Our laboratory customers measure out reagents straight from the storage bottle, many times a day, and now pour or pipette them.
We want a hand-worked, adjustable bottle-top dispenser with a plain scale and no electronics, which gives one preset dose per stroke.

1. Quantity is 20,000 a year. Aim for a manufacturing cost of EUR 60 each without the bottle, tooling spread over five years.
2. Doses run from 1 to 10 mL in steps of 0.2 mL. After calibration, a 10 mL dose of water is right within 60 µL. The laboratory can recalibrate it.
3. It screws by hand onto GL45 bottles: thread 45 x 4 mm, neck bore 30 mm, 24 mm from rim to shoulder. Inside depths are 170 to 221 mm. The largest bottle is 101 mm across and 225 mm high.
4. Once tight on the bottle, the outlet can be turned in any direction, to suit the label.
5. It handles water, ethanol and 20% hydrochloric acid at 15 to 40 °C.
6. It is steam-sterilised assembled, at 121 °C for 15 minutes.
7. Air must be cleared before dosing without losing reagent. Changing over for this takes at most 20 N at the fingers.
8. A stroke with water takes at most 15 N. The dispenser survives 50 N at both ends of the stroke, and 50 N with the outlet closed.
9. Beside the largest bottle, the outlet must reach the centre of vessels 150 mm across and 200 mm high. Its end survives 8 N downward.
10. On the largest bottle, nothing rises above 520 mm from the bench during use. Mass is at most 270 g without the bottle, so that a nearly empty bottle stays steady.
11. The outlet's closure must not get lost. The outlet parts come off for cleaning, and a stroke made by mistake while they are off must not squirt reagent.

---

## What the hand and the acid ask

Three cases set the sizes.

- **Accuracy.** 60 µL in 10 mL covers leakage, stop position and valve action together.
- **A blocked stroke.** 50 N with the outlet closed becomes pressure all the way from the inlet valve to the outlet.
- **A long outlet.** A 150 mm vessel beside a 101 mm bottle puts the tip at least 75 + 50.5 = 125.5 mm from the bottle's axis. I take 136 mm.

Acid, ethanol and steam limit the wet parts to glass, ceramic, fluoropolymers and a little else. The cost aim says to use these only where liquid goes.

## One bore decides height, force and scale

A piston pump on the bottle's axis gives a dose of bore area times stroke.

| Bore | Stroke for 10 mL | Highest point in use | Travel per 0.2 mL | Piston force to open the outlet valve |
|---|---|---|---|---|
| 11 mm | 105 mm | 544 mm | 2.1 mm | 2.5 N |
| **14.2 mm** | **63.1 mm** | **460 mm** | **1.26 mm** | **4.2 N** |
| 18 mm | 39 mm | 412 mm | 0.79 mm | 6.7 N |

The 11 mm bore breaks the height limit, since both cylinder and lift grow. At 18 mm, a stop error of 0.24 mm uses up the whole 60 µL; at 14.2 mm it takes 0.38 mm. I take 14.2 mm. Its area is 158.4 mm², so 50 N on a closed outlet makes 3.2 bar.

## A piston without a ring

A PTFE lip would seal a cheap bore, but it creeps in steam and wears. A glass piston in a glass cylinder needs no ring if the gap is small enough. At 0.44 bar, with 38 mm of overlap at full lift, a 6 µm gap leaks πdh³Δp/12µL ≈ 0.9 µL/s. A 25 µm gap leaks about 40 µL/s averaged over the stroke, or 80 µL in two seconds, which fails. So piston and bore are sorted into 2 µm classes and paired, for 4 to 6 µm a side.

The cylinder's wall is 1.4 mm; at 3.2 bar its hoop stress is 0.32 × 14.2 / 2.8 = 1.6 MPa. A glass-filled PP jacket shields it and takes the blows at the top of the stroke. The same section in steel would add about 56 g and take the mass to 286 g.

## Keeping the costly plastic small

A body all in PFA would be simple but dear, and thick lumps of it mould badly. Instead, a PFA block holds only the passages, the ports and the cylinder's socket, carried by three thin plates and a web. PP shells give the outer form. The block's flange lies on the bottle's rim, and a loose ring clamps it there. The block can therefore turn under the tightened ring, which gives the free choice of direction.

Each valve is a 4 mm glass ball on an alumina cone. Gravity shuts the inlet. The outlet has a spring of 0.11 N/mm, compressed 2.3 mm: 0.25 N on a 9.4 mm² seat opens at 0.27 bar. With the ball lifted 1.5 mm this becomes 0.44 bar, or 7 N at the piston. Platinum-iridium wire would resist more acids, but the cost aim rules it out; nickel alloy C-22 is the affordable choice, and its life in 20% hydrochloric acid is to be tested.

A third ball sits at the spring's far end. A nose in the outlet coupling holds it 1 mm off its cone. With the outlet parts off, the spring shuts it.

## Priming back into the bottle

| Option | Result |
|---|---|
| Prime into a beaker | Loses reagent |
| Separate return valve and outlet tap | Two controls, which can be set wrongly |
| **One plug with a cross hole and a groove** | **A quarter turn opens one way and shuts the other** |

The PTFE plug is 9 mm across in an 8.96 mm PFA barrel. With a modulus near 570 MPa this gives about 0.75 MPa of contact pressure, and 0.47 MPa at the loosest tolerance, still above 0.32 MPa. Friction needs about 6 N at the lever, and two pawls that click at each end add about 5 N.

## Setting 46 doses that stay set

A plain friction clamp could creep under repeated blows. Here a stop with 0.75 mm pointed teeth engages a toothed track, one tooth per 0.2 mL. Three quarters of a turn of the knob frees it by 0.94 mm, and a leaf spring lifts it clear. A 50 N blow tries to wedge the teeth apart with 50 × 0.63 / 0.75 = 42 N, which the knob's thread must hold. That is 6 MPa in the stud's 3 mm core; the tightening force, the thread's flanks and creep in steam are still to be worked out.

An M3 screw sets the piston's height in the sleeve. Half a turn changes every dose by 0.25 × 158.4 = 40 µL.

## Reaching the bottle's floor and the vessel

One fixed tube can't suit depths of 170 and 221 mm. An outer tube slides on the filling tube, so the foot reaches 130 to 245 mm below the rim. Air enters through a vent cap.

The arm hangs in a hook on the housing, above a lug. At the tip, 8 N makes 8 × 107.5 = 860 N mm at the hook; over 31 mm of height this is 28 N, or about 8 MPa at the root of the hook. The lever locks the arm down. With the lever pulled off, the arm lifts 3.5 mm and the whole outlet comes away.

## Materials and processes at 20,000 a year

| Pieces | Material | Process and what it asks |
|---|---|---|
| Housing, sleeve, arm, lever, ring, caps, knob, pointer, apron, tether, cover, piston holder and seat | PP | Injection moulding: even walls, draft, unscrewing cores for inner threads |
| Jacket, nut, stop ring, track, volume stop | PP-GF30 | Injection moulding |
| Block, coupling, valve bodies | PFA | Moulded with side cores; sealing bores and edges then cut |
| Ball retainers | ETFE | Injection moulding |
| Cylinder, piston | Borosilicate glass | Drawn, annealed, ground, paired |
| Valve seats | Alumina | Pressed, fired, ground |
| Plug, tube bush | PTFE | Turned, as PTFE does not melt-mould |
| Tubes | FEP | Extruded and cut; the outlet tube is bent hot |
| Stop spring | Nickel alloy C-22, hard-rolled strip | Blanked and formed |

Bought: three glass balls, the valve spring, an FFKM O-ring 17 x 1.5 behind the cylinder's press fit, and an M3 x 16 set screw in C-22.

## Order of assembly

1. Build both valves. Drop the ring over the block; add O-ring, cylinder and inlet valve.
2. Close the housing; add jacket, nut, stop ring, outlet valve and vent cap.
3. Slide the coupling into the arm, snap on the apron and push in the plug from below. Hang this on the pump, thread the tube, and fit lever, cap and tether.
4. Fit stop, spring and track in the front sleeve shell and stake the track; add pointer and knob. Close the sleeve round the jacket.
5. Insert the piston with its holder and seat; calibrate by weighing, fed through a test tube on the inlet valve; fit the cover.
6. Push on the bottle tubes.

## Check against the brief

| Need | Verdict |
|---|---|
| 1 Cost | Not costed: the sum against EUR 60, with tooling, is due before release. Served by PP outside the wet path, the small PFA block and the C-22 valve spring |
| 2 Dose | Range and steps met. 60 µL to be tested. Recalibration met: the cover levers out, and the screw under it gives 40 µL per half turn |
| 3 Bottles | Met: GL45, foot at 130 to 245 mm |
| 4 Direction | Met: 360° |
| 5 Liquids | Wet materials chosen to suit; soak to be tested. Acid vapour would attack a stainless stop spring and calibration screw, so both are C-22, like the valve spring; the leaf's force and its life in the vapour are to be tested, and the added cost is to be worked out |
| 6 Steam | To be tested |
| 7 Priming | Reagent returns to the bottle, but the outlet tube beyond the plug keeps 3.14 mm² × 106 mm = 0.33 mL of air, which shortens the first dose. How to fill it to the tip without loss, perhaps by turning the lever back in mid-stroke, must be settled before release. 11 to 12 N estimated at the lever, to be tested |
| 8 Strokes | About 7 N plus friction, to be tested. 50 N gives 1.6 MPa in the cylinder, against the 7 MPa usual for borosilicate under pressure; both ends of the stroke to be tested. 50 N with the outlet closed is missed: relaxed joints can leak until they have the rings asked for below, and the whole path is then to be tested |
| 9 Outlet | Reach met: 136 mm out, 223 mm above the bench under the closed cap. 8 N to be tested |
| 10 Height, mass | Met: 460 mm; about 230 g |
| 11 Closure, removal | Tethered cap and removable outlet met. Shut-off to be tested |

I accept these weak spots:

- The ringless fluoropolymer joints relax with repeated steaming, so plug, coupling and tubes are wearing parts.
- The lever left halfway shuts both ways, so a stroke can be blocked.
- About 20 µL above the outlet must be flushed by priming.
- The sliding tube comes off if pulled too far, and nothing stops the calibration screw at its useful two turns.
- The housing snaps shut for good.

I don't accept the leak that can follow from the first: once the loosest plug has lost a third of its 0.47 MPa, a blocked stroke can press acid out near the fingers. Before release, plug, coupling inlet and outlet tube need FFKM rings, as the cylinder has, with the lever still at 20 N or less and the cost worked out; these and the outlet valve's screwed joint must then hold a 50 N blocked stroke after repeated steaming. Still to be worked out are how the plug's rings pass the ports uncut when it is pushed in, and what holds the tube's ring in the coupling. The model doesn't have these rings yet.

design.py (build123d, millimetres) builds the pieces and their assembly, and ends with product, the parts list, where each made piece names the folder of its shop programs. Its other words: bodies: what moves as one, the first standing still; joins: how the copies of a body hold; joints: a tree, each at 0 in the pose drawn; after: joints that move first; holds_by: the pair that keeps a setting, or hand, or load; stops: copies that meet at the end of a range; springs: their two ends; order: each copy with the way it comes from, and how far; show: about six seconds of the product at work; comes_out: pulls right out; slack: loose by nature, but captive; slings: cloth or cord fast to two bodies; bends: pressed aside as the other moves; in_place: wound, tied or threaded where it sits; yearly: how many are made in a year; spec: the ratings, loads, sizes and flows of such a product; aside: pushed off its place meanwhile; tolerances: datums, sizes and fits that matter, by piece. Part 1 of 2:

FILE: design.py
"""Bottle-top dispenser, 1 to 10 mL, with recirculation valve, on a 1000 mL bottle."""
from functools import cache
from math import cos, pi, radians, sin, sqrt, tan

from build123d import *


# Heights count from the bottle's rim; a reach counts from the pump's axis toward the spout (-y).
WALL, SEAM, LIP, DRAFT = 2, 0.2, 1.4, 1
PLAY, SNUG, TIGHT = 0.2, 0.04, 0.09  # running play; interference of the plug (0.75 MPa, 6 N at the lever) and of press fits
GRIP, LIGHT = 0.25, 0.15  # interference of FEP tubes: under pressure, and where a hand pushes them

# Bottle and ring: GL45, 45 x 4
GL45, GL45_PITCH, NECK_BORE, NECK_H = 45, 4, 30, 24
BOTTLE_D, BOTTLE_H, BOTTLE_FLOOR = 101, 225, 4
RING_D, RING_LOW, RING_TOP, RING_GROOVES = 54, -18, 5, 48

# Valve block
FLANGE_D, FLANGE_H, FLANGE_SLOPE, HUB_D, DECK_LOW, DECK = 42, 2.3, 0.4, 37.2, 3, 5.5
VALVE_THREAD, VENT_THREAD, FINE_PITCH, RUN_OUT, PASSAGE = 12, 8, 1, 1.6, 3
INLET_FLOOR, OUTLET_H, OUTLET_FLOOR, OUTLET_FACE, PORT_FACE = 12, 34, 7.5, 16.5, 17.5
RETURN_H, RETURN_AT, RETURN_NOSE_D, RETURN_FLOOR = 22.5, 10.5, 6.5, 12.5
VENT_H, VENT_AT, VENT_FLOOR, VENT_TIP, VENT_PAD = 30, 9.5, 9.8, 13, 26.5
VENT_STEM, VENT_HEAD = 11, VENT_PAD + PLAY
SOCKET_D, SOCKET_FLOOR, SOCKET_TOP, THROAT_D = 24, 42, 49, 2
SHELF_D, PLATE_AT, PLATE_HALF, KEYWAY = 33, 8.6, 15.6, (33.6, 19.4)
CORD, GLAND_W, GLAND_H = 1.5, 1.2, 2  # the cylinder's O-ring is squeezed 20%

# Valves
BALL_D, BALL_LIFT, CHAMBER_D, GUIDE_D, HEX_AF, COLLAR = 4, 1.5, 6.4, 4.3, 12, 7.2
SEAT_D, SEAT_L, SEAT_BORE, SEAT_MOUTH, SEAT_ANGLE = 8, 5, 3, 3.9, 30
SEAT_CONE = (SEAT_MOUTH - SEAT_BORE) / 2 / tan(radians(SEAT_ANGLE))
BALL_RISE = BALL_D / 2 / sin(radians(SEAT_ANGLE)) - SEAT_MOUTH / 2 / tan(radians(SEAT_ANGLE))
INLET_SEAT, RETAINER_L, OLIVE_D, OLIVE_LOW = 4, 8.6, 5.5, -14
BALL_CATCH = BALL_RISE + BALL_LIFT + sqrt((BALL_D / 2) ** 2 - 1)
OUTLET_SEAT, SAFETY_BALL, SPIGOT_D, SPIGOT_FROM, SPIGOT_END, NOSE_D = 20.5, 37.5, 10, 34, 42.5, 1.2
NOSE_R, NOSE_PAST = (VALVE_THREAD - FINE_PITCH) / 2 - 0.5, 0.5 * tan(radians(31))  # where a valve's nose meets the port's cone
SPRING_D, SPRING_WIRE, SPRING_COILS, SPRING_FREE = 3.6, 0.3, 18, 16  # opens at 0.27 bar
SPRING_SINK = sqrt((BALL_D / 2) ** 2 - (SPRING_D / 2 - SPRING_WIRE) ** 2)
SPRING_FROM, SPRING_TO = OUTLET_SEAT + BALL_RISE + SPRING_SINK, SAFETY_BALL - SPRING_SINK

# Tubes in the bottle
FILL_D, FILL_BORE, FILL_L, FILL_TOP = 6, 5, 121, -5
SHANK = (FILL_BORE + TIGHT) / 2
OLIVE = [(FILL_BORE / 2 - 0.3, OLIVE_LOW), (OLIVE_D / 2, OLIVE_LOW + 3), (OLIVE_D / 2, OLIVE_LOW + 4), (SHANK, OLIVE_LOW + 4.6), (SHANK, FILL_TOP)]  # 1.1 x the bore
EXTENSION_D, EXTENSION_BORE, EXTENSION_L, EXTENSION_LOW, EXTENSION_MITRE = 7.2, 6.4, 125, BOTTLE_FLOOR - BOTTLE_H, 15
BUSH_BORE, BUSH_SHANK, BUSH_HEAD, BUSH_R, BUSH_LAND = 3, 7, 4, (FILL_BORE + GRIP) / 2, (EXTENSION_BORE + LIGHT) / 2
BUSH_SIDE = [(BUSH_R - 0.3, BUSH_SHANK), (BUSH_R, BUSH_SHANK - 1), (BUSH_R, 0), (FILL_D / 2, 0), (BUSH_LAND, -0.5), (BUSH_LAND, -2.5), (FILL_D / 2 - 0.2, -BUSH_HEAD)]
NECK_L, LEAST_OVERLAP = 2, 10  # the land on which the return tube is gripped, and what stays in the extension tube
RETURN_D, RETURN_BORE, RETURN_TOP, RETURN_LOW, RETURN_MITRE = 5, 3.6, 11, -44, 45

# Housing
HOUSING_D, HOUSING_TOP_D, HOUSING_TOP, NECK_D, FLOOR_HOLE = 53, 51, 50, 27.1, 34
CEILING = HOUSING_TOP - WALL - 0.8
HOLLOW_H, HOLLOW_AT, HOLLOW_R = 28.5, 23.5, 23
MOUNT, ARM_LOW, ARM_TOP, ARM_HALF = 26.5, 12.5, 48.3, 12.6
LIFT, HOOK_BACK, HOOK_T, HOOK_SEAT = 3.5, MOUNT + 2, 1.8, 43.3  # the arm leaves its hooks after this lift
LUG_X, LUG_LOW, LUG_TOP, LEDGE_TO, LEDGE_TOP, CLICK = 9, 13.5, 15.7, 39, 16.5, 0.4
HOUSING_HOOK, CEILING_HOOK, SLEEVE_HOOK, HOOK_REACH, BARB = 20, 15.3, 11.7, 7, 0.6

# Recirculation valve
PLUG_AT, DISC_D, DISC_LOW, DISC_R = 57.5, 12.4, 9.2, 1.4  # the plug's foot
BARREL_D, BARREL_LOW, PROW_AT, PROW_R = 14, 11.2, 64.5, 7.5
PLUG_D, LAND_LOW, BARREL_TOP, CLIP_D = 9, 18, 42.5, 12.8
PORT_H, PORT_D, BYPASS_FLOOR, STEM_D, STEM_TOP = 37, 2.5, 3.4, 8.5, 55
STEM_FLATS, STEM_GROOVE, STEM_GROOVE_W, STEM_BARB = (-2.8, 3.2), 43, 2, 0.4  # unequal flats take the lever one way only
FINGER_T, FINGER_W, PAD_HOLE = 0.9, 4, 11.8
PAWL_T, PAWL_ARC, PAWL_LOW, DETENT, DETENT_FLANK, DETENT_H = 1.1, 44, 42.8, 0.3, 40, 1.3  # a click of 5 N at the lever
PAD_D, PAD_TOP, LEVER_LOW, LEVER_L, LEVER_H, LEVER_TURN = 19, 48.4, 48.7, 22, 8.6, 90
HUB_R, HANDLE_HALF, WAIST_R, CROWN_ALONG, CROWN_ACROSS = 7.5, 2.5, 20, 120, 11.5
LUG_IN, LUG_OUT, LUG_H, LUG_ARC, LUGS = 6.4, 8, 1.8, 25, (135, 315)
WEB, WING_AT, PEG_AT, PEG_D, PEG_H, EYE_D, TETHER_SLACK, TETHER_SWING = 3.2, 69, 75.5, 2.6, 17, 5.2, 4, 40
APRON_AT, APRON_HALF, APRON_TOP, APRON_SLOPE, APRON_KNEE = 63.5, 8.4, 20, 33, 65.5
PLUG_SIDE = [(STEM_D / 2 - 0.4, STEM_TOP), (STEM_D / 2, STEM_TOP - 0.8), (STEM_D / 2, STEM_GROOVE), (PLUG_D / 2, STEM_GROOVE - 1.2),
             (PLUG_D / 2, BARREL_LOW), (DISC_D / 2, BARREL_LOW)]
PLUG_BORE = [(PLUG_D / 2 + 0.3, BARREL_LOW), ((PLUG_D - SNUG) / 2, LAND_LOW), ((PLUG_D - SNUG) / 2, BARREL_TOP)]

# Spout arm: sections along it (reach, half width, top) and round its bend (angle, half width, outer radius)
BEND_AT, BEND_H, BEND_R, THROAT_R, ARM_LEAN = 119.5, 24.5, 16.5, 13, 0.6
TIP_AT = BEND_AT + BEND_R
ARM_ROWS = [(26, ARM_HALF, ARM_TOP), (44.5, 12.4, 48), (63, 11.4, 47.4), (82, 9.4, 46.5), (101, 7, 45.5), (BEND_AT, 5.4, 44.3)]
BEND_ROWS = [(0, 5.4, 19.8), (30, 4.9, 19.9), (60, 4.6, 20.2), (90, 4.5, 20.4)]
ARCH = [(67, ARM_LOW), (83, 30.5), (106, BEND_H + THROAT_R)]
RIBS, RIB_FROM, RIB_PITCH, RIB_LOW, RIB_TOP = 12, 29.5, 3.1, 14.5, 34.5
BAFFLES, BAFFLE_T = [(WING_AT + WALL + 0.1, 4, 22.5), (75.5, 2.3, 27.2)], 1.6  # two pairs of ribs across the room: reach, half gap, foot
CHANNEL_FROM, ROOM_TO, COLLAR_D, COLLAR_LOW = 99.5, 112, 11, 19
CHANNEL_FLOOR, FUNNEL_LOW = 14.3, 21  # the floor leaves the tube slack for the arm's lift

# Discharge tube, tip and cap
TUBE_D, TUBE_BORE, TUBE_FROM, TUBE_RUN, TUBE_RISE, TUBE_BEND, TUBE_LOW = 3.2, 2, 65, 14, 12, 20, -0.5
TUBE_SLOPE = (BEND_H + BEND_R - PORT_H - 2 * TUBE_BEND * (1 - cos(radians(TUBE_RISE)))) / sin(radians(TUBE_RISE))
TUBE_LEVEL = BEND_AT - TUBE_FROM - TUBE_RUN - 2 * TUBE_BEND * sin(radians(TUBE_RISE)) - TUBE_SLOPE * cos(radians(TUBE_RISE))
NIPPLE_D, NIPPLE_LOW, NIPPLE_PITCH = 7.5, 11, 1.5
CAP_TOP, CAP_LOW, CAP_GROOVE, CAP_GROOVE_D, CAP_GROOVE_W, TETHER_T = 18, -2, 14.4, 10.6, 1.2, 0.8

# Pump: the bore sets the scale
BORE, PISTON_GAP, GLASS_D, JACKET_D = 14.2, 0.01, 17, 20.5
PER_ML = 1000 / (pi * BORE ** 2 / 4)
MOST_ML, LEAST_ML, STEP_ML, SET_ML, MARK_MOST = 10, 1, 0.2, 5, 65
MARK_ZERO = MARK_MOST + MOST_ML * PER_ML
KNOB_H = MARK_ZERO - SET_ML * PER_ML
STOP_UP, KEY_DOWN = 9.5, 6.5
STOP_RING_D, STOP_RING_AF, STOP_RING_LOW, STOP_RING_H = 28, 24, MARK_ZERO + STOP_UP, 8
STOP_RING_TOP = STOP_RING_LOW + STOP_RING_H
JACKET_TOP, JACKET_WAIST, FOOT_D, FOOT_TOP = STOP_RING_TOP - WALL, 96, 22.7, 50.6
GLASS_TOP = JACKET_TOP - PLAY
NUT_D, NUT_CORNERS, NUT_LOW, NUT_HEAD, NUT_TOP = 27, 28.2, 43, 50.1, 52.3

# Sleeve and volume setting
SLEEVE_D, FLAT_AT, FLAT_HALF, SLEEVE_LOW, SLEEVE_TURN, FLARE_LOW, FLARE_D = 34.5, 18.5, 8.25, 53.5, 36, 144, 40.6
FOOT_FLARE, FOOT_FLARE_H = 0.7, 8
OVERTRAVEL = 0.1  # past the first and the last tooth
SLOT_W, SLOT_LOW, SLOT_TOP = 4.7, MARK_MOST - KEY_DOWN - OVERTRAVEL, MARK_ZERO - LEAST_ML * PER_ML + STOP_UP + OVERTRAVEL
TRACK_W, TRACK_SLOT, TRACK_FACE, TRACK_LOW, TRACK_TOP = 14, 2.2, 14.6, 55.9, 141
TOOTH, TOOTH_PITCH, CREST, STOP_BACK, STOP_W, STOP_DOWN = 0.75, STEP_ML * PER_ML, 14.7, 11.5, 9.8, 4.8
LEAF_T, LEAF_W, LEAF_SEAT, LEAF_BAR, LEAF_BAR_W = 0.1, 1.6, 13.2, -2.95, 1.1
LEAF_FLAT, LEAF_LEG, LEAF_TOE, LEAF_R, LEAF_RISE, LEAF_FREE = 7.6, 3.75, 0.5, 0.5, 19, 21  # 1.9 N clamped and 0.6 N released
TRACK_PEG_D, STAKE_D, STAKE_H, TRACK_PEGS = 2, 3, 0.4, [(x, h) for h in (58, 137) for x in (-3.7, 3.7)]
STUD_D, STUD_PITCH, STUD_END, KNOB_TURN = 4.5, 1.25, 31, 270
RELEASE = STUD_PITCH * KNOB_TURN / 360
POINTER_D, POINTER_TOP, KNOB_D, KNOB_END, KNOB_FLUTES = 13, 22, 11, 37, 12

# Piston and its seat
HEAD_D, HEAD_LOW, HEAD_TOP, HEAD_TURN, COVER_D, COVER_AT, COVER_T = 41.5, 158, 172, -100, 18.6, 6.5, 1.2
HEAD_THREAD, HEAD_PITCH, THREAD_LOW, THREAD_TOP, HEAD_CEILING = 36, 1.5, 160.5, 167.5, 168.8
SOCKET_AT, WELL_D, WELL_LOW = 11.5, 4, 166
SCREW_D, SCREW_PITCH, SCREW_L, SCREW_TOP, BOSS_D, BOSS_LOW = 3, 0.5, 16, 169.5, 7, 161.8
HOLDER_D, HOLDER_LOW, HOLDER_TOP = 17.6, 146.4, 160.5
PISTON_R, PISTON_TOP, GROOVE_H, GROOVE_DEPTH = (BORE - PISTON_GAP) / 2, 152.5, 148.5, 0.35
PISTON_SIDE = [(PISTON_R - 0.3, SOCKET_FLOOR), (PISTON_R, SOCKET_FLOOR + 0.3), (PISTON_R, GROOVE_H - 1.6),
               (PISTON_R - GROOVE_DEPTH, GROOVE_H - 1.2), (PISTON_R - GROOVE_DEPTH, GROOVE_H + 0.5), (PISTON_R, GROOVE_H + 1),
               (PISTON_R, PISTON_TOP - 1), (PISTON_R - 0.4, PISTON_TOP)]

CUT = Mode.SUBTRACT
SIDE = Plane((0, 0, 0), x_dir=(0, -1, 0), z_dir=(-1, 0, 0))  # sketches in (reach, height)


def upright(reach=0):
    """Sketch plane (radius, height) about an upright axis."""
    return Plane.XZ.offset(reach)


def level(height=0):
    """Sketch plane (radius, reach) about an axis along the spout."""
    return Plane((0, 0, height), x_dir=(1, 0, 0), z_dir=(0, 0, -1))


def bend(angle=0):
    """Sketch plane (width, radius) at an angle round the spout's bend."""
    return Plane(Location((0, -BEND_AT, BEND_H), (90 + angle, 0, 0)))


def sketch(plane, *corners):
    """A face through corners (u, v), or (u, v, radius) where they are rounded."""
    with BuildSketch(plane) as face:
        Polygon(*[c[:2] for c in corners], align=None)
        for u, v, radius in (c for c in corners if len(c) == 3):
            fillet(face.vertices().sort_by_distance((u, v, 0))[0], radius)
    return face.sketch


def spin(*corners, on=upright(), mode=Mode.ADD):
    """Revolves a half section."""
    return revolve(sketch(on, *corners), Axis(on.origin, on.y_dir), mode=mode)


def rod(d, start, end, on=upright(), end_d=None, mode=Mode.ADD):
    """A round boss or hole, drafted if it has an end diameter."""
    return spin((0, start), (d / 2, start), ((end_d or d) / 2, end), (0, end), on=on, mode=mode)


def port(d, mouth, floor, on=upright(), mode=CUT):
    """A tapped port with a run-out and a drilled cone, on which a valve's nose seals."""
    way, core = (1 if floor > mouth else -1), (d - FINE_PITCH) / 2
    end = floor - way * RUN_OUT
    return spin((0, mouth), (d / 2, mouth), (d / 2, end), (core, end), (core, floor), (0, floor + way * core * tan(radians(31))), on=on, mode=mode)


def octagon(across, low, top):
    """Cuts eight spanner flats between two heights."""
    with BuildSketch(Plane.XY.offset(low)) as face:
        Circle(across)
        RegularPolygon(across / 2, 8, major_radius=False, rotation=22.5, mode=CUT)
    return extrude(face.sketch, top - low, mode=CUT)


def coil(d, wire, length):
    """A coil spring as fitted, from z = 0 up."""
    with BuildPart() as p:
        rod(d, 0, length)
        Hole(d / 2 - wire)
    return p.part


# Bottle and fixed group

def make_bottle():
    r, neck = BOTTLE_D / 2, GL45 / 2
    with BuildPart() as p:
        spin((0, 0), (r, 0, 12), (r, 148, 30), (21.5, 190, 8), (21.5, 196), (24.8, 197.5, 1), (24.8, 200, 1), (neck, BOTTLE_H - NECK_H),
             (neck, BOTTLE_H - 1), (neck - 1, BOTTLE_H), (NECK_BORE / 2, BOTTLE_H, 1), (NECK_BORE / 2 + 2, 190, 12), (r - 3, 147, 27),
             (r - 3, BOTTLE_FLOOR, 9), (0, BOTTLE_FLOOR))
    return p.part


def make_ring():
    r, bore, hole = RING_D / 2, GL45 / 2, HUB_D / 2 + PLAY
    with BuildPart(mode=Mode.PRIVATE) as groove:
        spin((0, 0), (1.2, 0, 1.1), (1.2, 24), (0, 24))
    with BuildPart() as p:
        spin((bore + 0.8, RING_LOW), (r, RING_LOW, 1.2), (r - 0.4, RING_TOP), (hole, RING_TOP), (hole, FLANGE_H + FLANGE_SLOPE),
             (HUB_D / 2 + 0.4, FLANGE_H + FLANGE_SLOPE), (FLANGE_D / 2, FLANGE_H), (bore, FLANGE_H), (bore, RING_LOW + 0.8))
        with PolarLocations(r + 0.45, RING_GROOVES, 180 / RING_GROOVES), Locations(Location((0, 0, RING_LOW + 2.5), (0, -DRAFT, 0))):
            add(groove.part, mode=CUT)
    return p.part


def make_block():
    outlet, back, vent, hub = level(OUTLET_H), level(RETURN_H), level(VENT_H), HUB_D / 2
    shelf, toe, gland, socket = SHELF_D / 2, DECK + WALL + 0.3, GLASS_D / 2 + GLAND_W, (GLASS_D - TIGHT) / 2
    with BuildPart() as p:
        # Flange, column, shelf and cylinder socket
        spin((0, DECK_LOW), (16.2, DECK_LOW), (16.5, 0), (FLANGE_D / 2, 0), (FLANGE_D / 2, FLANGE_H), (hub + 0.4, FLANGE_H + FLANGE_SLOPE),
             (hub, FLANGE_H + FLANGE_SLOPE), (hub, DECK - 0.2), (FLOOR_HOLE / 2, DECK), (8, DECK + 0.8), (8, INLET_FLOOR + 1.5), (4, INLET_FLOOR + 5),
             (4, SOCKET_FLOOR - 3.2), (shelf, SOCKET_FLOOR - 2.2), (shelf, SOCKET_FLOOR - 0.2), (SOCKET_D / 2, SOCKET_FLOOR), (SOCKET_D / 2, SOCKET_TOP), (0, SOCKET_TOP))
        # Three plates and a web carry the shelf; the outer plates key the housing, and the web's toes hold its floor down
        for reach, half in ((-PLATE_AT, PLATE_HALF), (0, shelf - 0.3), (PLATE_AT, PLATE_HALF)):
            corners = [(-half, -1), (0, -1.25), (half, -1), (half, 1), (0, 1.25), (-half, 1)]
            extrude(sketch(level(DECK - 1), *[(x, reach + y) for x, y in corners]), SOCKET_FLOOR - DECK, dir=(0, 0, 1))
        edge = [(shelf, DECK - 1), (shelf, toe), (hub - 0.2, toe), (hub - 0.2, toe + WALL), (13, toe + 8), (13, SOCKET_FLOOR - 1)]
        extrude(sketch(SIDE, *edge, *[(-reach, h) for reach, h in edge[::-1]]), WALL / 2, both=True)
        spin((0, 2), (3, 2), (8, OUTLET_FLOOR - 1.5), (8, OUTLET_FACE), (0, OUTLET_FACE), on=outlet)
        spin((0, DECK), (4.5, DECK), (4.5, RETURN_TOP + 1), (3.5, RETURN_TOP + 3), (3.5, RETURN_H), (0, RETURN_H), on=upright(RETURN_AT))
        spin((0, 6.5), (3, 7), (5.2, RETURN_AT), (5.2, PORT_FACE), (0, PORT_FACE), on=back)
        rod(7, DECK, VENT_H, upright(-VENT_AT))
        spin((0, -3), (6, -7), (6, -PORT_FACE), (0, -PORT_FACE), on=vent)
        # Inlet and outlet; above the outlet only a narrow throat is left, in which no air stays
        spin((0, SOCKET_FLOOR), (socket, SOCKET_FLOOR), (socket, SOCKET_TOP - GLAND_H - 0.6), (socket + 0.2, SOCKET_TOP - GLAND_H), (gland, SOCKET_TOP - GLAND_H),
             (gland, SOCKET_TOP - 0.3), (gland + 0.2, SOCKET_TOP), (0, SOCKET_TOP), mode=CUT)
        port(VALVE_THREAD, DECK_LOW, INLET_FLOOR)
        rod(PASSAGE + 1.1, INLET_FLOOR, OUTLET_H + 1, end_d=PASSAGE + 0.5, mode=CUT)
        rod(THROAT_D, OUTLET_H, SOCKET_FLOOR, end_d=THROAT_D + 0.2, mode=CUT)
        port(VALVE_THREAD, OUTLET_FACE, OUTLET_FLOOR, outlet)
        rod(PASSAGE, 0, OUTLET_FLOOR, outlet, mode=CUT)
        # Return; the socket grips its tube on a short land
        spin((0, DECK_LOW), (RETURN_D / 2 + 0.3, DECK_LOW), (RETURN_D / 2, RETURN_TOP - NECK_L - 1), ((RETURN_D - LIGHT) / 2, RETURN_TOP - NECK_L),
             ((RETURN_D - LIGHT) / 2, RETURN_TOP), (0, RETURN_TOP), on=upright(RETURN_AT), mode=CUT)
        rod(PASSAGE, RETURN_TOP, RETURN_H, upright(RETURN_AT), PASSAGE - 0.2, CUT)
        rod(RETURN_NOSE_D - TIGHT, RETURN_FLOOR, PORT_FACE, back, mode=CUT)
        rod(PASSAGE + 0.5, RETURN_AT - 1.8, RETURN_FLOOR, back, mode=CUT)
        # Vent
        rod(PASSAGE + 0.4, DECK_LOW, VENT_H, upright(-VENT_AT), PASSAGE - 0.2, CUT)
        port(VENT_THREAD, -PORT_FACE, -VENT_FLOOR, vent)
    return p.part


def make_cylinder():
    with BuildPart() as p:
        spin((BORE / 2, SOCKET_FLOOR), (GLASS_D / 2 - 0.4, SOCKET_FLOOR), (GLASS_D / 2, SOCKET_FLOOR + 0.8), (GLASS_D / 2, GLASS_TOP),
             (BORE / 2 + 0.3, GLASS_TOP), (BORE / 2, GLASS_TOP - 1))
    return p.part


def make_seal():
    """O-ring 17 x 1.5 behind the glass's press fit: it keeps the joint tight when the socket is warm or has crept."""
    with BuildPart() as p:
        Torus((GLASS_D + CORD) / 2, CORD / 2)
    return p.part


def make_jacket():
    """Its bore is drafted from both ends to a waist that steadies the glass; its foot shuts the O-ring's gland."""
    bore, r, foot = (GLASS_D + PLAY) / 2, JACKET_D / 2, FOOT_D / 2
    with BuildPart() as p:
        spin((bore + 0.42, SOCKET_TOP), (foot, SOCKET_TOP), (foot, FOOT_TOP), (r, FOOT_TOP), (r, JACKET_TOP), (bore + 0.42, JACKET_TOP), (bore, JACKET_WAIST))
    return p.part


def make_nut():
    """A 27 spanner reaches its head when the sleeve is lifted."""
    r, head, hole = NUT_D / 2, NUT_CORNERS / 2, (JACKET_D + PLAY) / 2
    with BuildPart() as p:
        spin((SOCKET_D / 2, NUT_LOW), (r - 0.1, NUT_LOW), (r, CEILING), (r, NUT_HEAD), (head, NUT_HEAD), (head, NUT_TOP, 0.4), (hole, NUT_TOP), (hole, FOOT_TOP),
             (SOCKET_D / 2, FOOT_TOP))
        octagon(NUT_D + 0.02, NUT_HEAD, NUT_TOP)
    return p.part


def make_stop_ring():
    """It is screwed down on the jacket's end by its flats; its lip keeps the glass in."""
    r, hole = STOP_RING_D / 2, BORE / 2 + 0.5
    with BuildPart() as p:
        spin((JACKET_D / 2, STOP_RING_LOW), (r, STOP_RING_LOW), (r - 0.2, STOP_RING_TOP), (hole, STOP_RING_TOP), (hole, JACKET_TOP), (JACKET_D / 2, JACKET_TOP))
        octagon(STOP_RING_AF, STOP_RING_TOP - 3, STOP_RING_TOP)
    return p.part


def make_vent_cap():
    """Built along z from under its head. Its shoulder seats on the block; air passes through its stem."""
    r, tip, shoulder = VENT_THREAD / 2, VENT_TIP - VENT_HEAD, PORT_FACE - VENT_HEAD
    with BuildPart() as p:
        spin((2.4, tip), (r - 0.4, tip), (r, tip + 0.4), (r, shoulder), (VENT_STEM / 2 - 0.2, shoulder), (VENT_STEM / 2, 0), (10, 0), (10, 1.6, 0.6),
             (5, 2.8, 12), (0.75, 2.8), (0.75, 0), (2.2, 0))
        with BuildSketch(Plane.XY.offset(1.5)):  # coin slot
            Rectangle(12, 2)
        extrude(amount=2, taper=-5, mode=CUT)
    return p.part


# Valves and the tubes in the bottle

def make_seat():
    r = SEAT_D / 2
    with BuildPart() as p:
        spin((SEAT_BORE / 2, -SEAT_L), (r - 0.3, -SEAT_L), (r, 0.3 - SEAT_L), (r, -0.3), (r - 0.3, 0), (SEAT_MOUTH / 2, 0), (SEAT_BORE / 2, -SEAT_CONE))
    return p.part


def make_ball():
    with BuildPart() as p:
        Sphere(BALL_D / 2)
    return p.part


def make_spring():
    return coil(SPRING_D, SPRING_WIRE, SPRING_TO - SPRING_FROM)


def make_filling_valve():
    r, top, bore = VALVE_THREAD / 2, INLET_FLOOR + NOSE_PAST, (SEAT_D - TIGHT) / 2
    with BuildPart() as p:
        spin((0, OLIVE_LOW), *OLIVE, (r - 1.5, FILL_TOP), (r - 0.5, FILL_TOP + 2), (r - 0.5, DECK_LOW - 2), (COLLAR, DECK_LOW - 2),
             (COLLAR, DECK_LOW - 0.6), (r, DECK_LOW - 0.6), (r, top - RUN_OUT - 1.5), (NOSE_R, top - RUN_OUT - 0.5), (NOSE_R, top), (0, top))
        with BuildSketch(Plane.XY.offset(FILL_TOP + 2)):
            RegularPolygon(HEX_AF / 2, 6, major_radius=False, rotation=30)
        extrude(amount=DECK_LOW - FILL_TOP - 4)
        spin((0, OLIVE_LOW), (1.25, OLIVE_LOW), (SEAT_BORE / 2 + 0.2, INLET_SEAT - SEAT_L), (bore, INLET_SEAT - SEAT_L), (bore, top - 1),
             (bore + 0.2, top), (0, top), mode=CUT)
    return p.part


def make_retainer():
    """Keeps a seat on its shoulder; in the filling valve its three ribs also guide the ball and end its lift."""
    guide, top = GUIDE_D / 2, BALL_CATCH + 2
    rib = sketch(Plane.XZ, (guide + 0.05, 0), (3.6, 0), (3.6, top), (1, top), (1, BALL_CATCH), (guide, BALL_CATCH))
    with BuildPart() as p:
        spin((CHAMBER_D / 2, 0), (SEAT_D / 2 - 0.2, 0), (SEAT_D / 2, 0.6), (SEAT_D / 2, RETAINER_L), (CHAMBER_D / 2, RETAINER_L), (CHAMBER_D / 2 - 0.06, top - 1))
        for angle in (0, 120, 240):
            extrude(rib.rotate(Axis.Z, angle), 0.45, both=True)
    return p.part


def make_discharge_valve():
    """Built along z, which is the reach. Its far cone seats the safety ball when the spout is off."""
    r, nose, collar, bore = VALVE_THREAD / 2, OUTLET_FLOOR - NOSE_PAST, MOUNT + 2 * PLAY, (SEAT_D - TIGHT) / 2
    apex, guide = SAFETY_BALL + 1 + BALL_D / sqrt(2), GUIDE_D / 2
    rib = sketch(Plane.XZ, (guide + 0.1, OUTLET_SEAT + 0.3), (3.6, OUTLET_SEAT + 0.3), (3.6, apex - guide), (guide, apex - guide))
    with BuildPart() as p:
        spin((0, nose), (NOSE_R, nose), (NOSE_R, nose + RUN_OUT + 0.5), (r, nose + RUN_OUT + 1.5), (r, collar), (r + 0.7, collar), (r + 0.7, collar + 1.2),
             (SPIGOT_D / 2, collar + 1.2), (SPIGOT_D / 2, SPIGOT_END - 1), (SPIGOT_D / 2 - 0.4, SPIGOT_END), (0, SPIGOT_END))
        with BuildSketch(Plane.XY.offset(collar + 1.2)):
            RegularPolygon(HEX_AF / 2, 6, major_radius=False, rotation=30)
        extrude(amount=SPIGOT_FROM - collar - 1.2)
        spin((0, nose), (bore + 0.2, nose), (bore, nose + 1), (bore, OUTLET_SEAT),
             (CHAMBER_D / 2, OUTLET_SEAT), (3, apex - 3), (1.3, apex - 1.3), (1.3, SPIGOT_END), (0, SPIGOT_END), mode=CUT)
        for angle in (90, 210, 330):
            extrude(rib.rotate(Axis.Z, angle), 0.45, both=True)
    return p.part


def tube(d, bore, length, mitre=0):
    """A straight tube from z = 0 up; a mitred foot can't be shut by the bottle."""
    with BuildPart() as p:
        rod(d, 0, length)
        Hole(bore / 2)
        if mitre:
            split(bisect_by=Plane(Location((0, -d / 2, 0), (mitre, 0, 0))))
    return p.part


def make_filling_tube():
    return tube(FILL_D, FILL_BORE, FILL_L)


def make_bush():
    """Its shank is pressed into the filling tube's foot; its short land seals and slides in the extension tube."""
    with BuildPart() as p:
        spin((BUSH_BORE / 2, BUSH_SHANK), *BUSH_SIDE, (BUSH_BORE / 2, -BUSH_HEAD))
    return p.part


def make_extension_tube():
    return tube(EXTENSION_D, EXTENSION_BORE, EXTENSION_L, EXTENSION_MITRE)


def make_return_tube():
    return tube(RETURN_D, RETURN_BORE, RETURN_TOP - RETURN_LOW, RETURN_MITRE)


# What the shells of housing and sleeve share

def drafted(low, top):
    """The room between a floor and a ceiling that close in away from the seam."""
    rise = 30 * tan(radians(0.7))
    face = sketch(SIDE, (-30, low + rise), (0, low), (30, low + rise), (30, top - rise), (0, top), (-30, top - rise))
    return extrude(face, 30, both=True, mode=Mode.INTERSECT)


def shell(body, front, low, top, tongues):
    """One half of a hollow body; between two heights the rear half has tongues and the front half their rebates, the last of which rests on its tongue."""
    pitch = (top - low) / tongues
    middles = [low + (k + 0.5) * pitch for k in range(tongues)]
    middles[-1] -= front * PLAY / 2
    with BuildSketch(Plane.XZ) as band, Locations([(0, h) for h in middles]):
        Rectangle(60, pitch - 4 + front * PLAY)
    inner = body(WALL / 2) - body(WALL + 0.4) if front else body(WALL / 2 + 0.1) - body(WALL)
    rim = section(inner, Plane.XZ, mode=Mode.PRIVATE) & band.sketch
    with BuildPart() as p:
        add(body(0))
        split(bisect_by=upright(SEAM * front), keep=Keep.TOP if front else Keep.BOTTOM)
        add(body(WALL), mode=CUT)
        extrude(rim, LIP + front * PLAY, dir=(0, -1, 0), mode=CUT if front else Mode.ADD)
    return p.part


def hooks(body, x, face, up=1):
    """Two snap fingers on a rear shell's floor, or under its ceiling."""
    low, tip = 0.15, HOOK_REACH + 2.5
    corners = [(-20, -0.5), (0, -0.5), (0, low), (HOOK_REACH, low), (HOOK_REACH, -BARB), (HOOK_REACH + 0.6, -BARB), (tip, low + 0.3), (tip, low + 1), (-20, low + 2)]
    with BuildPart() as p:
        with BuildSketch(level(face)), Locations((-x, 0), (x, 0)):
            Polygon((-0.9, tip), (-1.3, -20), (1.3, -20), (0.9, tip), align=None)
        extrude(amount=4, both=True)
        extrude(sketch(SIDE, *[(reach, face + up * h) for reach, h in corners]), 30, both=True, mode=Mode.INTERSECT)
        add(body(WALL / 2), mode=Mode.INTERSECT)
    return p.part


def catches(x, low, top):
    """The windows or pockets of a front shell that take the fingers."""
    with BuildPart() as p:
        with Locations([(side * x, -HOOK_REACH - 1.3, (low + top) / 2) for side in (-1, 1)]):
            Box(2.4, 2.7, top - low)
    return p.part


def arch(plane, half, top, low, lean=0):
    """A section with a round top and straight sides that lean out by an angle."""
    foot = half + (top - half - low) * tan(radians(lean))
    with BuildSketch(plane) as face:
        with BuildLine():
            ThreePointArc((half, top - half), (0, top), (-half, top - half))
            Polyline((-half, top - half), (-foot, low), (foot, low), (half, top - half))
        make_face()
    return face.sketch


# Housing

@cache
def housing_body(inset):
    """The housing's outer form, or the room at an inset from it."""
    top, hollow = HOUSING_TOP - inset, HOLLOW_R + inset
    with BuildPart(mode=Mode.PRIVATE) as finger:
        spin((0, -18), (hollow + 0.5, -18), (hollow - 0.1, 0, 200), (hollow + 0.5, 18), (0, 18), on=level())
    with BuildPart() as p:
        spin((0, DECK), (HOUSING_D / 2 - inset, DECK), (HOUSING_TOP_D / 2 - inset, top - 0.7, 2.8 - inset), (0, top + 0.7), on=Plane.YZ)
        with Locations((0, 0, HOLLOW_H)), PolarLocations(HOLLOW_AT + HOLLOW_R, 2):
            add(finger.part, mode=CUT)
        fillet(p.edges().filter_by(GeomType.BSPLINE), 6)
        if inset:
            drafted(DECK + inset, CEILING + WALL - inset)
    return p.part


def mount_body(inset):
    """The boss of the front shell that takes the spout."""
    with BuildPart() as p:
        extrude(arch(upright(MOUNT - inset), ARM_HALF - inset, ARM_TOP - inset, ARM_LOW + inset, ARM_LEAN), -10, taper=-DRAFT)
    return p.part


def housing_shell(front):
    """Its neck closes on the cylinder nut, and its floor is keyed to the block."""
    with BuildPart() as p:
        add(shell(housing_body, front, DECK + 3, CEILING - 1, 2))
        rod(NECK_D, HOUSING_TOP - 4, HOUSING_TOP + 1, mode=CUT)
        with BuildSketch(level(DECK)):
            Circle(FLOOR_HOLE / 2)
            Rectangle(*KEYWAY)
        extrude(amount=WALL + 1, both=True, mode=CUT)
    return p.part


def make_housing_front():
    """The arm hangs in a hook at the top of the mount, and a T-shaped lug holds its foot."""
    front = HOOK_BACK + HOOK_T
    lug = [(LUG_X, MOUNT - 1), (LUG_X, HOOK_BACK), (LUG_X + 1.3, HOOK_BACK), (LUG_X + 1.3, front)]
    hook = sketch(SIDE, (MOUNT - 1, HOOK_SEAT - HOOK_T - 0.1), (front, HOOK_SEAT - HOOK_T), (front, ARM_TOP), (HOOK_BACK + 1.1, ARM_TOP), (HOOK_BACK, HOOK_SEAT + 1.9),
                  (HOOK_BACK, HOOK_SEAT), (MOUNT - 1, HOOK_SEAT))
    with BuildPart() as p:
        extrude(hook, ARM_HALF, both=True)
        extrude(arch(upright(front), ARM_HALF - WALL - 0.3, ARM_TOP - WALL - 0.3, 0), -5, mode=Mode.INTERSECT)
        with BuildPart():
            extrude(sketch(level(LUG_LOW), *lug, *[(-x, reach) for x, reach in lug[::-1]]), WALL + 1, dir=(0, 0, 1))
            split(bisect_by=Plane(Location((0, -MOUNT, LUG_TOP), (DRAFT, 0, 0))), keep=Keep.BOTTOM)
        add(housing_shell(True))
        add(mount_body(0) - housing_body(WALL / 2))
        add(mount_body(WALL), mode=CUT)
        rod(VALVE_THREAD + 2 * PLAY, MOUNT - 3, MOUNT, level(OUTLET_H), mode=CUT)
        rod(RETURN_NOSE_D + 1.3, MOUNT - 3, MOUNT, level(RETURN_H), mode=CUT)
        add(catches(HOUSING_HOOK, DECK - 1, DECK + WALL + 0.3), mode=CUT)
        add(catches(CEILING_HOOK, CEILING - 0.3, CEILING + BARB + PLAY), mode=CUT)
    return p.part


def make_housing_rear():
    with BuildPart() as p:
        add(housing_shell(False))
        with BuildPart():  # pad of the vent cap
            rod(21.4, -20, -VENT_PAD, level(VENT_H), 21)
            add(housing_body(WALL / 2), mode=CUT)
        rod(VENT_STEM + 2 * PLAY, -20, -VENT_PAD, level(VENT_H), mode=CUT)
        add(hooks(housing_body, HOUSING_HOOK, DECK + WALL))
        add(hooks(housing_body, CEILING_HOOK, CEILING, -1))
    return p.part


# Spout

def make_coupling():
    """Its mouth seats on the discharge valve's hexagon. Like the valves, it seals without rings, on short tight lands."""
    inlet, back, out, barrel = level(OUTLET_H), level(RETURN_H), level(PORT_H), upright(PLUG_AT)
    floor, front, nose, keeper = SPIGOT_END + 1.5, TUBE_FROM + 9, RETURN_NOSE_D / 2, LEDGE_TOP + LIFT
    spigot, land, r, groove = SPIGOT_D / 2, (SPIGOT_D - TIGHT) / 2, BARREL_D / 2, APRON_TOP - WALL - PLAY
    with BuildPart() as p:
        # Barrel, with a groove for the apron; inlet, outlet and return
        spin((0, BARREL_LOW), (r - 1, BARREL_LOW), (r, BARREL_LOW + 1.5), (r, groove), (CLIP_D / 2, groove), (CLIP_D / 2, APRON_TOP), (r, APRON_TOP),
             (r, BARREL_TOP), (0, BARREL_TOP), on=barrel)
        spin((0, SPIGOT_FROM), (7, SPIGOT_FROM), (7, floor + 1), (0, floor + 3), on=inlet)
        rod(7, floor, front, out)
        spin((0, RETURN_FLOOR + 1), (nose - 0.4, RETURN_FLOOR + 1), (nose, RETURN_FLOOR + 2.2), (nose, PORT_FACE + 1), (3.6, PORT_FACE + 2),
             (3.6, PLUG_AT), (0, PLUG_AT), on=back)
        # Web, round prow, braced wings that lie behind the arm's ribs, and keepers that end the arm's lift
        extrude(sketch(SIDE, (SPIGOT_FROM + 2, RETURN_H), (WING_AT + 1, RETURN_H), (WING_AT + 1, 28), (front, 30.5), (front, PORT_H - 2), (PLUG_AT, PORT_H),
                       (SPIGOT_FROM + 2, PORT_H)), WEB / 2, both=True)
        with BuildSketch(level(APRON_TOP)):
            Polygon((-8, WING_AT + 0.2), (0, WING_AT), (8, WING_AT + 0.2), (8, front), (-8, front), align=None)
            with Locations((0, PROW_AT)):
                Circle(PROW_R, mode=Mode.INTERSECT)
        extrude(amount=APRON_TOP - 33)
        extrude(sketch(level(25), (-8, WING_AT + 0.2), (0, WING_AT), (8, WING_AT + 0.2), (8, WING_AT + WALL), (-8, WING_AT + WALL)), 8, dir=(0, 0, 1))
        extrude(sketch(level(28), (-6, PLUG_AT + 2), (6, PLUG_AT + 2), (7.6, WING_AT + 1), (-7.6, WING_AT + 1)), WALL, dir=(0, 0, 1))
        extrude(sketch(level(keeper), (-10.2, LEDGE_TO - 3), (0, SPIGOT_FROM), (10.2, LEDGE_TO - 3), (10.2, LEDGE_TO), (0, LEDGE_TO + 2), (-10.2, LEDGE_TO)), WALL, dir=(0, 0, 1))
        # Passages; the nose in the inlet holds the safety ball open
        spin((0, BARREL_LOW), *PLUG_BORE, (0, BARREL_TOP), on=barrel, mode=CUT)
        spin((0, SPIGOT_FROM), (spigot + 0.3, SPIGOT_FROM), (land, SPIGOT_END - 5), (land, floor), (0, floor), on=inlet, mode=CUT)
        rod(NOSE_D - 0.2, SAFETY_BALL + BALL_D / 2, floor, inlet, NOSE_D)
        rod(PORT_D + 0.25, floor, PLUG_AT, out, PORT_D - 0.05, CUT)
        rod(PORT_D - 0.1, PLUG_AT, TUBE_FROM, out, PORT_D + 0.1, CUT)
        rod(TUBE_D - GRIP, TUBE_FROM, front, out, mode=CUT)
        rod(TUBE_D - GRIP, front - 3, front, out, TUBE_D + 0.4, CUT)
        rod(PASSAGE + 1.1, RETURN_FLOOR, PLUG_AT, back, PASSAGE + 0.2, CUT)
    return p.part


def make_plug():
    """Tight in the barrel, which seals it. Lever forward: the cross hole feeds the tip. A quarter turn: the groove feeds the return."""
    neck, catch = STEM_D / 2 - STEM_BARB, STEM_GROOVE + STEM_GROOVE_W
    floor = Plane((-BYPASS_FLOOR, 0, (PORT_H + RETURN_H) / 2), x_dir=(0, 0, 1), z_dir=(-1, 0, 0))
    with BuildPart() as p:
        spin((0, STEM_TOP), *PLUG_SIDE, (DISC_D / 2, DISC_LOW, DISC_R), (0, DISC_LOW))
        rod(PORT_D, -PLUG_D, PLUG_D, level(PORT_H), mode=CUT)
        with BuildSketch(floor):
            SlotCenterToCenter(PORT_H - RETURN_H, PASSAGE)
        extrude(amount=PLUG_D, mode=CUT)
        spin((neck, STEM_GROOVE), (STEM_D, STEM_GROOVE), (neck + 2, catch + 2), (neck, catch), mode=CUT)
        with Locations((0, STEM_FLATS[0] - STEM_D / 2, PAD_TOP), (0, STEM_FLATS[1] + STEM_D / 2, PAD_TOP)):
            Box(STEM_D, STEM_D, 10, align=(Align.CENTER, Align.CENTER, Align.MIN), mode=CUT)
    return p.part


def apron_hollow():
    """What lies under the apron: its skirt begins beside the barrel, rises toward the front, and is recessed for the tether's eye."""
    deck, skirt, sweep = APRON_TOP - WALL, 1.5, 2 * (TETHER_SLACK + PLAY) + EYE_D
    front, eye = APRON_KNEE + (deck - ARM_LOW) / tan(radians(APRON_SLOPE)), upright(PEG_AT)
    with BuildPart() as p:
        with BuildSketch(level(deck)), Locations((0, PLUG_AT)):
            SlotCenterPoint((0, 0), (0, APRON_AT - PLUG_AT), 2 * (APRON_HALF - skirt))
        extrude(amount=deck, taper=-DRAFT)
        rod(sweep + 2 * skirt + 0.3, deck, PEG_H - 1.5, eye, sweep + 2 * skirt, CUT)
        rod(sweep, deck, 0, eye, sweep + 2)
        extrude(sketch(SIDE, (0, deck), (APRON_AT - 2, deck), (APRON_AT - 1, ARM_LOW), (APRON_KNEE, ARM_LOW), (front, deck), (TIP_AT, deck), (TIP_AT, -10), (0, -10)), 30, both=True)
    return p.part


def make_apron():
    """Its slit ring snaps up into the barrel's groove and is keyed by the return pipe; its tongue carries the tether's peg."""
    deck, peg = APRON_TOP - WALL, PEG_D / 2
    with BuildPart() as p:
        with BuildSketch(level(APRON_TOP)), Locations((0, (PLUG_AT + APRON_AT) / 2)):
            SlotCenterToCenter(APRON_AT - PLUG_AT, 2 * APRON_HALF, rotation=90)
        extrude(amount=APRON_TOP - ARM_LOW, taper=-DRAFT)
        add(apron_hollow(), mode=CUT)
        with BuildSketch(level(APRON_TOP)), Locations((0, PLUG_AT)):
            Circle((CLIP_D + PLAY) / 2)
            Rectangle(5.6, BARREL_D, align=(Align.CENTER, Align.MAX))
        extrude(amount=WALL, mode=CUT)
        with BuildSketch(level(deck)), Locations((0, PEG_AT - 2.5)):
            SlotCenterToCenter(5, PEG_D + 1.6, rotation=90)
        extrude(amount=-1.1)
        spin((0, deck), (peg, deck), (peg, PEG_H - 0.1), (peg + 0.45, PEG_H - 0.1), (peg + 0.45, PEG_H - 0.4), (peg - 0.2, PEG_H - 1.3), (0, PEG_H - 1.3), on=upright(PEG_AT))
    return p.part


def teardrop(inset, height=0):
    """The lever seen from above: hollow flanks run from its round hub into the handle."""
    r, half, waist = HUB_R - inset, HANDLE_HALF - inset, WAIST_R + inset
    centre = Vector(half + waist, -sqrt((r + waist) ** 2 - (half + waist) ** 2))
    shoulder = centre * (r / (r + waist))
    with BuildSketch(Plane.XY.offset(height)) as plan:
        with BuildLine():
            Polyline((-half, centre.Y), (-half, inset - LEVER_L), (half, inset - LEVER_L), (half, centre.Y))
            mirror(RadiusArc(shoulder, (half, centre.Y), -waist), Plane.YZ)
            ThreePointArc(shoulder, (0, r), (-shoulder.X, shoulder.Y))
        make_face()
        fillet(plan.vertices().group_by(Axis.Y)[0], half - 0.4)
    return plan.sketch


def lever_body(inset):
    """The lever's outer form, or the room in it; its crown falls to the tip and to both sides."""
    with BuildPart() as p:
        loft([teardrop(inset), teardrop(inset + 10 * tan(radians(DRAFT)), 10)], ruled=True)
        with Locations(Location((0, 0, LEVER_H - CROWN_ALONG), (0, 90, 0))):
            Torus(CROWN_ALONG - CROWN_ACROSS, CROWN_ACROSS - inset, mode=Mode.INTERSECT)
        if not inset:
            fillet(p.faces().sort_by(Axis.Z)[-1].edges(), 1.3)
    return p.part


def lugs(inner, outer, sweep=0):
    """The lever's two stop lugs, or the room that they sweep."""
    face = sketch(Plane.XZ, (inner, -LUG_H), (outer, -LUG_H), (outer, 0), (inner, 0))
    with BuildPart() as p:
        for angle in LUGS:
            revolve(face.rotate(Axis.Z, angle - sweep), Axis.Z, LUG_ARC + sweep)
    return p.part


def vees(count, low, height, play=0):
    """The teeth of the lever's pawls, or their notches in the arm."""
    depth = DETENT + 2 * PLAY
    half = depth / tan(radians(DETENT_FLANK))
    with BuildSketch(Plane.XY.offset(low)) as face, PolarLocations(PAD_HOLE / 2 + DETENT + play, count):
        Polygon((0, 0), (-depth, half), (-depth, -half), align=None)
    return extrude(face.sketch, height, taper=-DRAFT / 2, mode=Mode.PRIVATE)


def make_lever():
    """Its socket's flats turn the plug. Two fingers snap into the stem's groove (15 N to pull off), and two pawls click into the arm at both ends of the turn."""
    socket, r, catch = STEM_TOP - LEVER_LOW, STEM_D / 2, STEM_GROOVE + STEM_GROOVE_W - LEVER_LOW
    barb, back, tip = r - STEM_BARB, r + 0.05 + FINGER_T, catch - 1.4
    finger = [(r + 0.05, 0), (r + 0.05, catch + STEM_BARB + 0.05), (barb, catch), (barb, catch - 0.3), (r + 0.1, tip), (back - 0.1, tip), (back, 0)]
    face, foot = (PAD_HOLE - PLAY) / 2, PAWL_LOW - LEVER_LOW
    pawl = sketch(Plane.XZ, (face - PAWL_T, 0), (face - PAWL_T + 0.1, foot), (face - 0.05, foot), (face, 0))
    with BuildPart() as p:
        add(lever_body(0))
        spin((0, 0), (9.1, 0), (9.1, 1.4, 1), (HUB_R - 0.1, 1.6, 0.8), (HUB_R - 1, 3), (0, 3))
        with BuildPart(mode=CUT):
            add(lever_body(1.6))
            rod(12.4, 0, LEVER_H, end_d=12.8, mode=CUT)
        with BuildPart(mode=CUT):
            rod(STEM_D + 0.1, 0, socket, end_d=STEM_D)
            with BuildSketch(), Locations((0, sum(STEM_FLATS) / 2)):
                Rectangle(2 * STEM_D, STEM_FLATS[1] - STEM_FLATS[0] + 0.1)
            extrude(amount=LEVER_H, taper=0.5, mode=Mode.INTERSECT)
        mirror(extrude(sketch(SIDE, *finger), FINGER_W / 2, both=True), Plane.XZ)
        mirror(revolve(pawl.rotate(Axis.Z, -PAWL_ARC / 2), Axis.Z, PAWL_ARC), Plane.YZ)
        add(vees(2, foot, DETENT_H))
        add(lugs(LUG_IN, LUG_OUT))
    return p.part


@cache
def arm_body(inset):
    """The arm's outer form before its underside is cut, or the room at an inset from it."""
    with BuildPart() as p:
        loft([arch(upright(reach), half - inset, top - inset, 0, ARM_LEAN) for reach, half, top in ARM_ROWS])
        if inset:
            split(bisect_by=upright(ROOM_TO + WALL - inset).rotated((-DRAFT, 0, 0)), keep=Keep.BOTTOM)
        else:
            loft([arch(bend(angle), half, r, THROAT_R - 3, ARM_LEAN) for angle, half, r in BEND_ROWS])
            split(bisect_by=upright(MOUNT + SEAM))
    return p.part


def channel():
    """The open channel in the arm's bend, through which the discharge tube is threaded."""
    half, front, floor = (TUBE_D + PLAY) / 2, BEND_AT + CHANNEL_FLOOR, BEND_H + CHANNEL_FLOOR
    with BuildPart() as p:
        extrude(sketch(upright(CHANNEL_FROM), (-half, BEND_H), (half, BEND_H), (half + 0.3, BEND_H + 25), (-half - 0.3, BEND_H + 25)), 45, dir=(0, -1, 0))
        extrude(sketch(SIDE, (0, 0), (front, 0), (front, floor, CHANNEL_FLOOR), (0, floor)), TUBE_D, both=True, mode=CUT)
    return p.part

def make_arm():
    """It slides down onto the mount and clicks under its lug. Lifted, it stays on the coupling, and the spout comes off whole."""
    pad, tip, lip, tube, grip = upright(PLUG_AT), upright(TIP_AT), LUG_X + 0.1, TUBE_D / 2, (TUBE_D - LIGHT) / 2
    click = [(lip + 0.5, ARM_LOW - 1), (lip + 0.5, ARM_LOW - 0.4), (LUG_X - CLICK, LUG_LOW - CLICK), (lip, LUG_LOW + 0.1)]
    with BuildPart() as p:
        add(arm_body(0))
        with BuildSketch(SIDE):  # underside
            with BuildLine():
                Polyline((BEND_AT + THROAT_R, BEND_H), (BEND_AT + THROAT_R, -1), (20, -1), (20, ARM_LOW), ARCH[0])
                ThreePointArc(*ARCH)
                top = Line(ARCH[-1], (BEND_AT, BEND_H + THROAT_R))
                RadiusArc(top @ 1, (BEND_AT + THROAT_R, BEND_H), THROAT_R)
            make_face()
        extrude(amount=15, both=True, taper=-DRAFT, mode=CUT)
        spin((0, COLLAR_LOW), (COLLAR_D / 2, COLLAR_LOW, 0.5), (COLLAR_D / 2, BEND_H + 0.2, 0.5), (0, BEND_H + 0.6), on=tip)
        spin((0, NIPPLE_LOW), (NIPPLE_D / 2 - 0.4, NIPPLE_LOW), (NIPPLE_D / 2, NIPPLE_LOW + 0.4), (NIPPLE_D / 2, COLLAR_LOW), (0, COLLAR_LOW), on=tip)
        rod(PAD_D + 0.4, 39, PAD_TOP, pad, PAD_D - 0.6)
        for k in range(RIBS):  # grip
            reach, share = RIB_FROM + k * RIB_PITCH, k / (RIBS - 1)
            top, half = RIB_TOP - 7 * share - 9 * share ** 3, ARM_HALF + 0.15 - 0.3 * share - share ** 2
            with BuildSketch(Plane.YZ.offset(half - 0.5)), Locations((-reach, (top + RIB_LOW) / 2)):
                SlotOverall(top - RIB_LOW, 2.7, rotation=90)
            mirror(extrude(amount=1.1, taper=35), Plane.YZ)
        with BuildPart(mode=CUT):  # the room, less ribs that hold the coupling's wings and guide the tube, a lip for the mount's hook, and lips and ledges round its lug
            add(arm_body(WALL))
            for reach, gap, foot in BAFFLES:
                with BuildSketch(level(ARM_TOP)), Locations((gap - 0.2, reach - 0.1), (0.2 - gap - ARM_HALF, reach - 0.1)):
                    Rectangle(ARM_HALF, BAFFLE_T + 0.1, align=(Align.MIN, Align.MIN))
                extrude(amount=ARM_TOP - foot, taper=0.5, mode=CUT)
            extrude(sketch(SIDE, (MOUNT, HOOK_SEAT), (HOOK_BACK, HOOK_SEAT), (HOOK_BACK, ARM_TOP), (MOUNT, ARM_TOP)), ARM_HALF, both=True, mode=CUT)
            for side in (-1, 1):
                for start, end, edge in ((MOUNT, HOOK_BACK, click), (HOOK_BACK + HOOK_T + 0.1, LEDGE_TO, [(lip, ARM_LOW - 1)])):
                    corners = [*edge, (lip, LEDGE_TOP), (ARM_HALF, LEDGE_TOP), (ARM_HALF, ARM_LOW - 1)]
                    extrude(sketch(upright(start), *[(side * x, h) for x, h in corners]), end - start, dir=(0, -1, 0), mode=CUT)
        add(channel(), mode=CUT)
        spin((0, NIPPLE_LOW), (tube + 0.1, NIPPLE_LOW), (grip, FUNNEL_LOW - 3), (grip, FUNNEL_LOW), (tube + 0.05, BEND_H), (0, BEND_H), on=tip, mode=CUT)
        rod(PAD_HOLE + 3.2, PAWL_LOW, PAD_TOP - 2, pad, PAD_HOLE + 3.4)  # a collar under the pad, notched for the lever's pawls
        rod(PAD_HOLE, PAWL_LOW, PAD_TOP, pad, PAD_HOLE + 0.2, CUT)
        with Locations((0, -PLUG_AT)):
            add(vees(4, PAWL_LOW, PAD_TOP - PAWL_LOW, 0.05), mode=CUT)
        with Locations((0, -PLUG_AT, PAD_TOP)):  # grooves that end the lever's quarter turn
            add(lugs(STEM_D / 2, LUG_OUT + 0.3, LEVER_TURN), mode=CUT)
    return p.part


def make_discharge_tube():
    with BuildPart() as p:
        with BuildLine() as path:
            run = Line((TUBE_FROM, PORT_H), (TUBE_FROM + TUBE_RUN, PORT_H))
            for radius, angle, length in ((TUBE_BEND, TUBE_RISE, TUBE_SLOPE), (TUBE_BEND, -TUBE_RISE, TUBE_LEVEL), (BEND_R, -90, BEND_H - TUBE_LOW)):
                turn = JernArc(run @ 1, run % 1, radius, angle)
                run = Line(turn @ 1, turn @ 1 + (turn % 1) * length)
        with BuildSketch(upright(TUBE_FROM)), Locations((0, PORT_H)):
            Circle(TUBE_D / 2)
            Circle(TUBE_BORE / 2, mode=CUT)
        sweep(path=SIDE * path.wire())
    return p.part
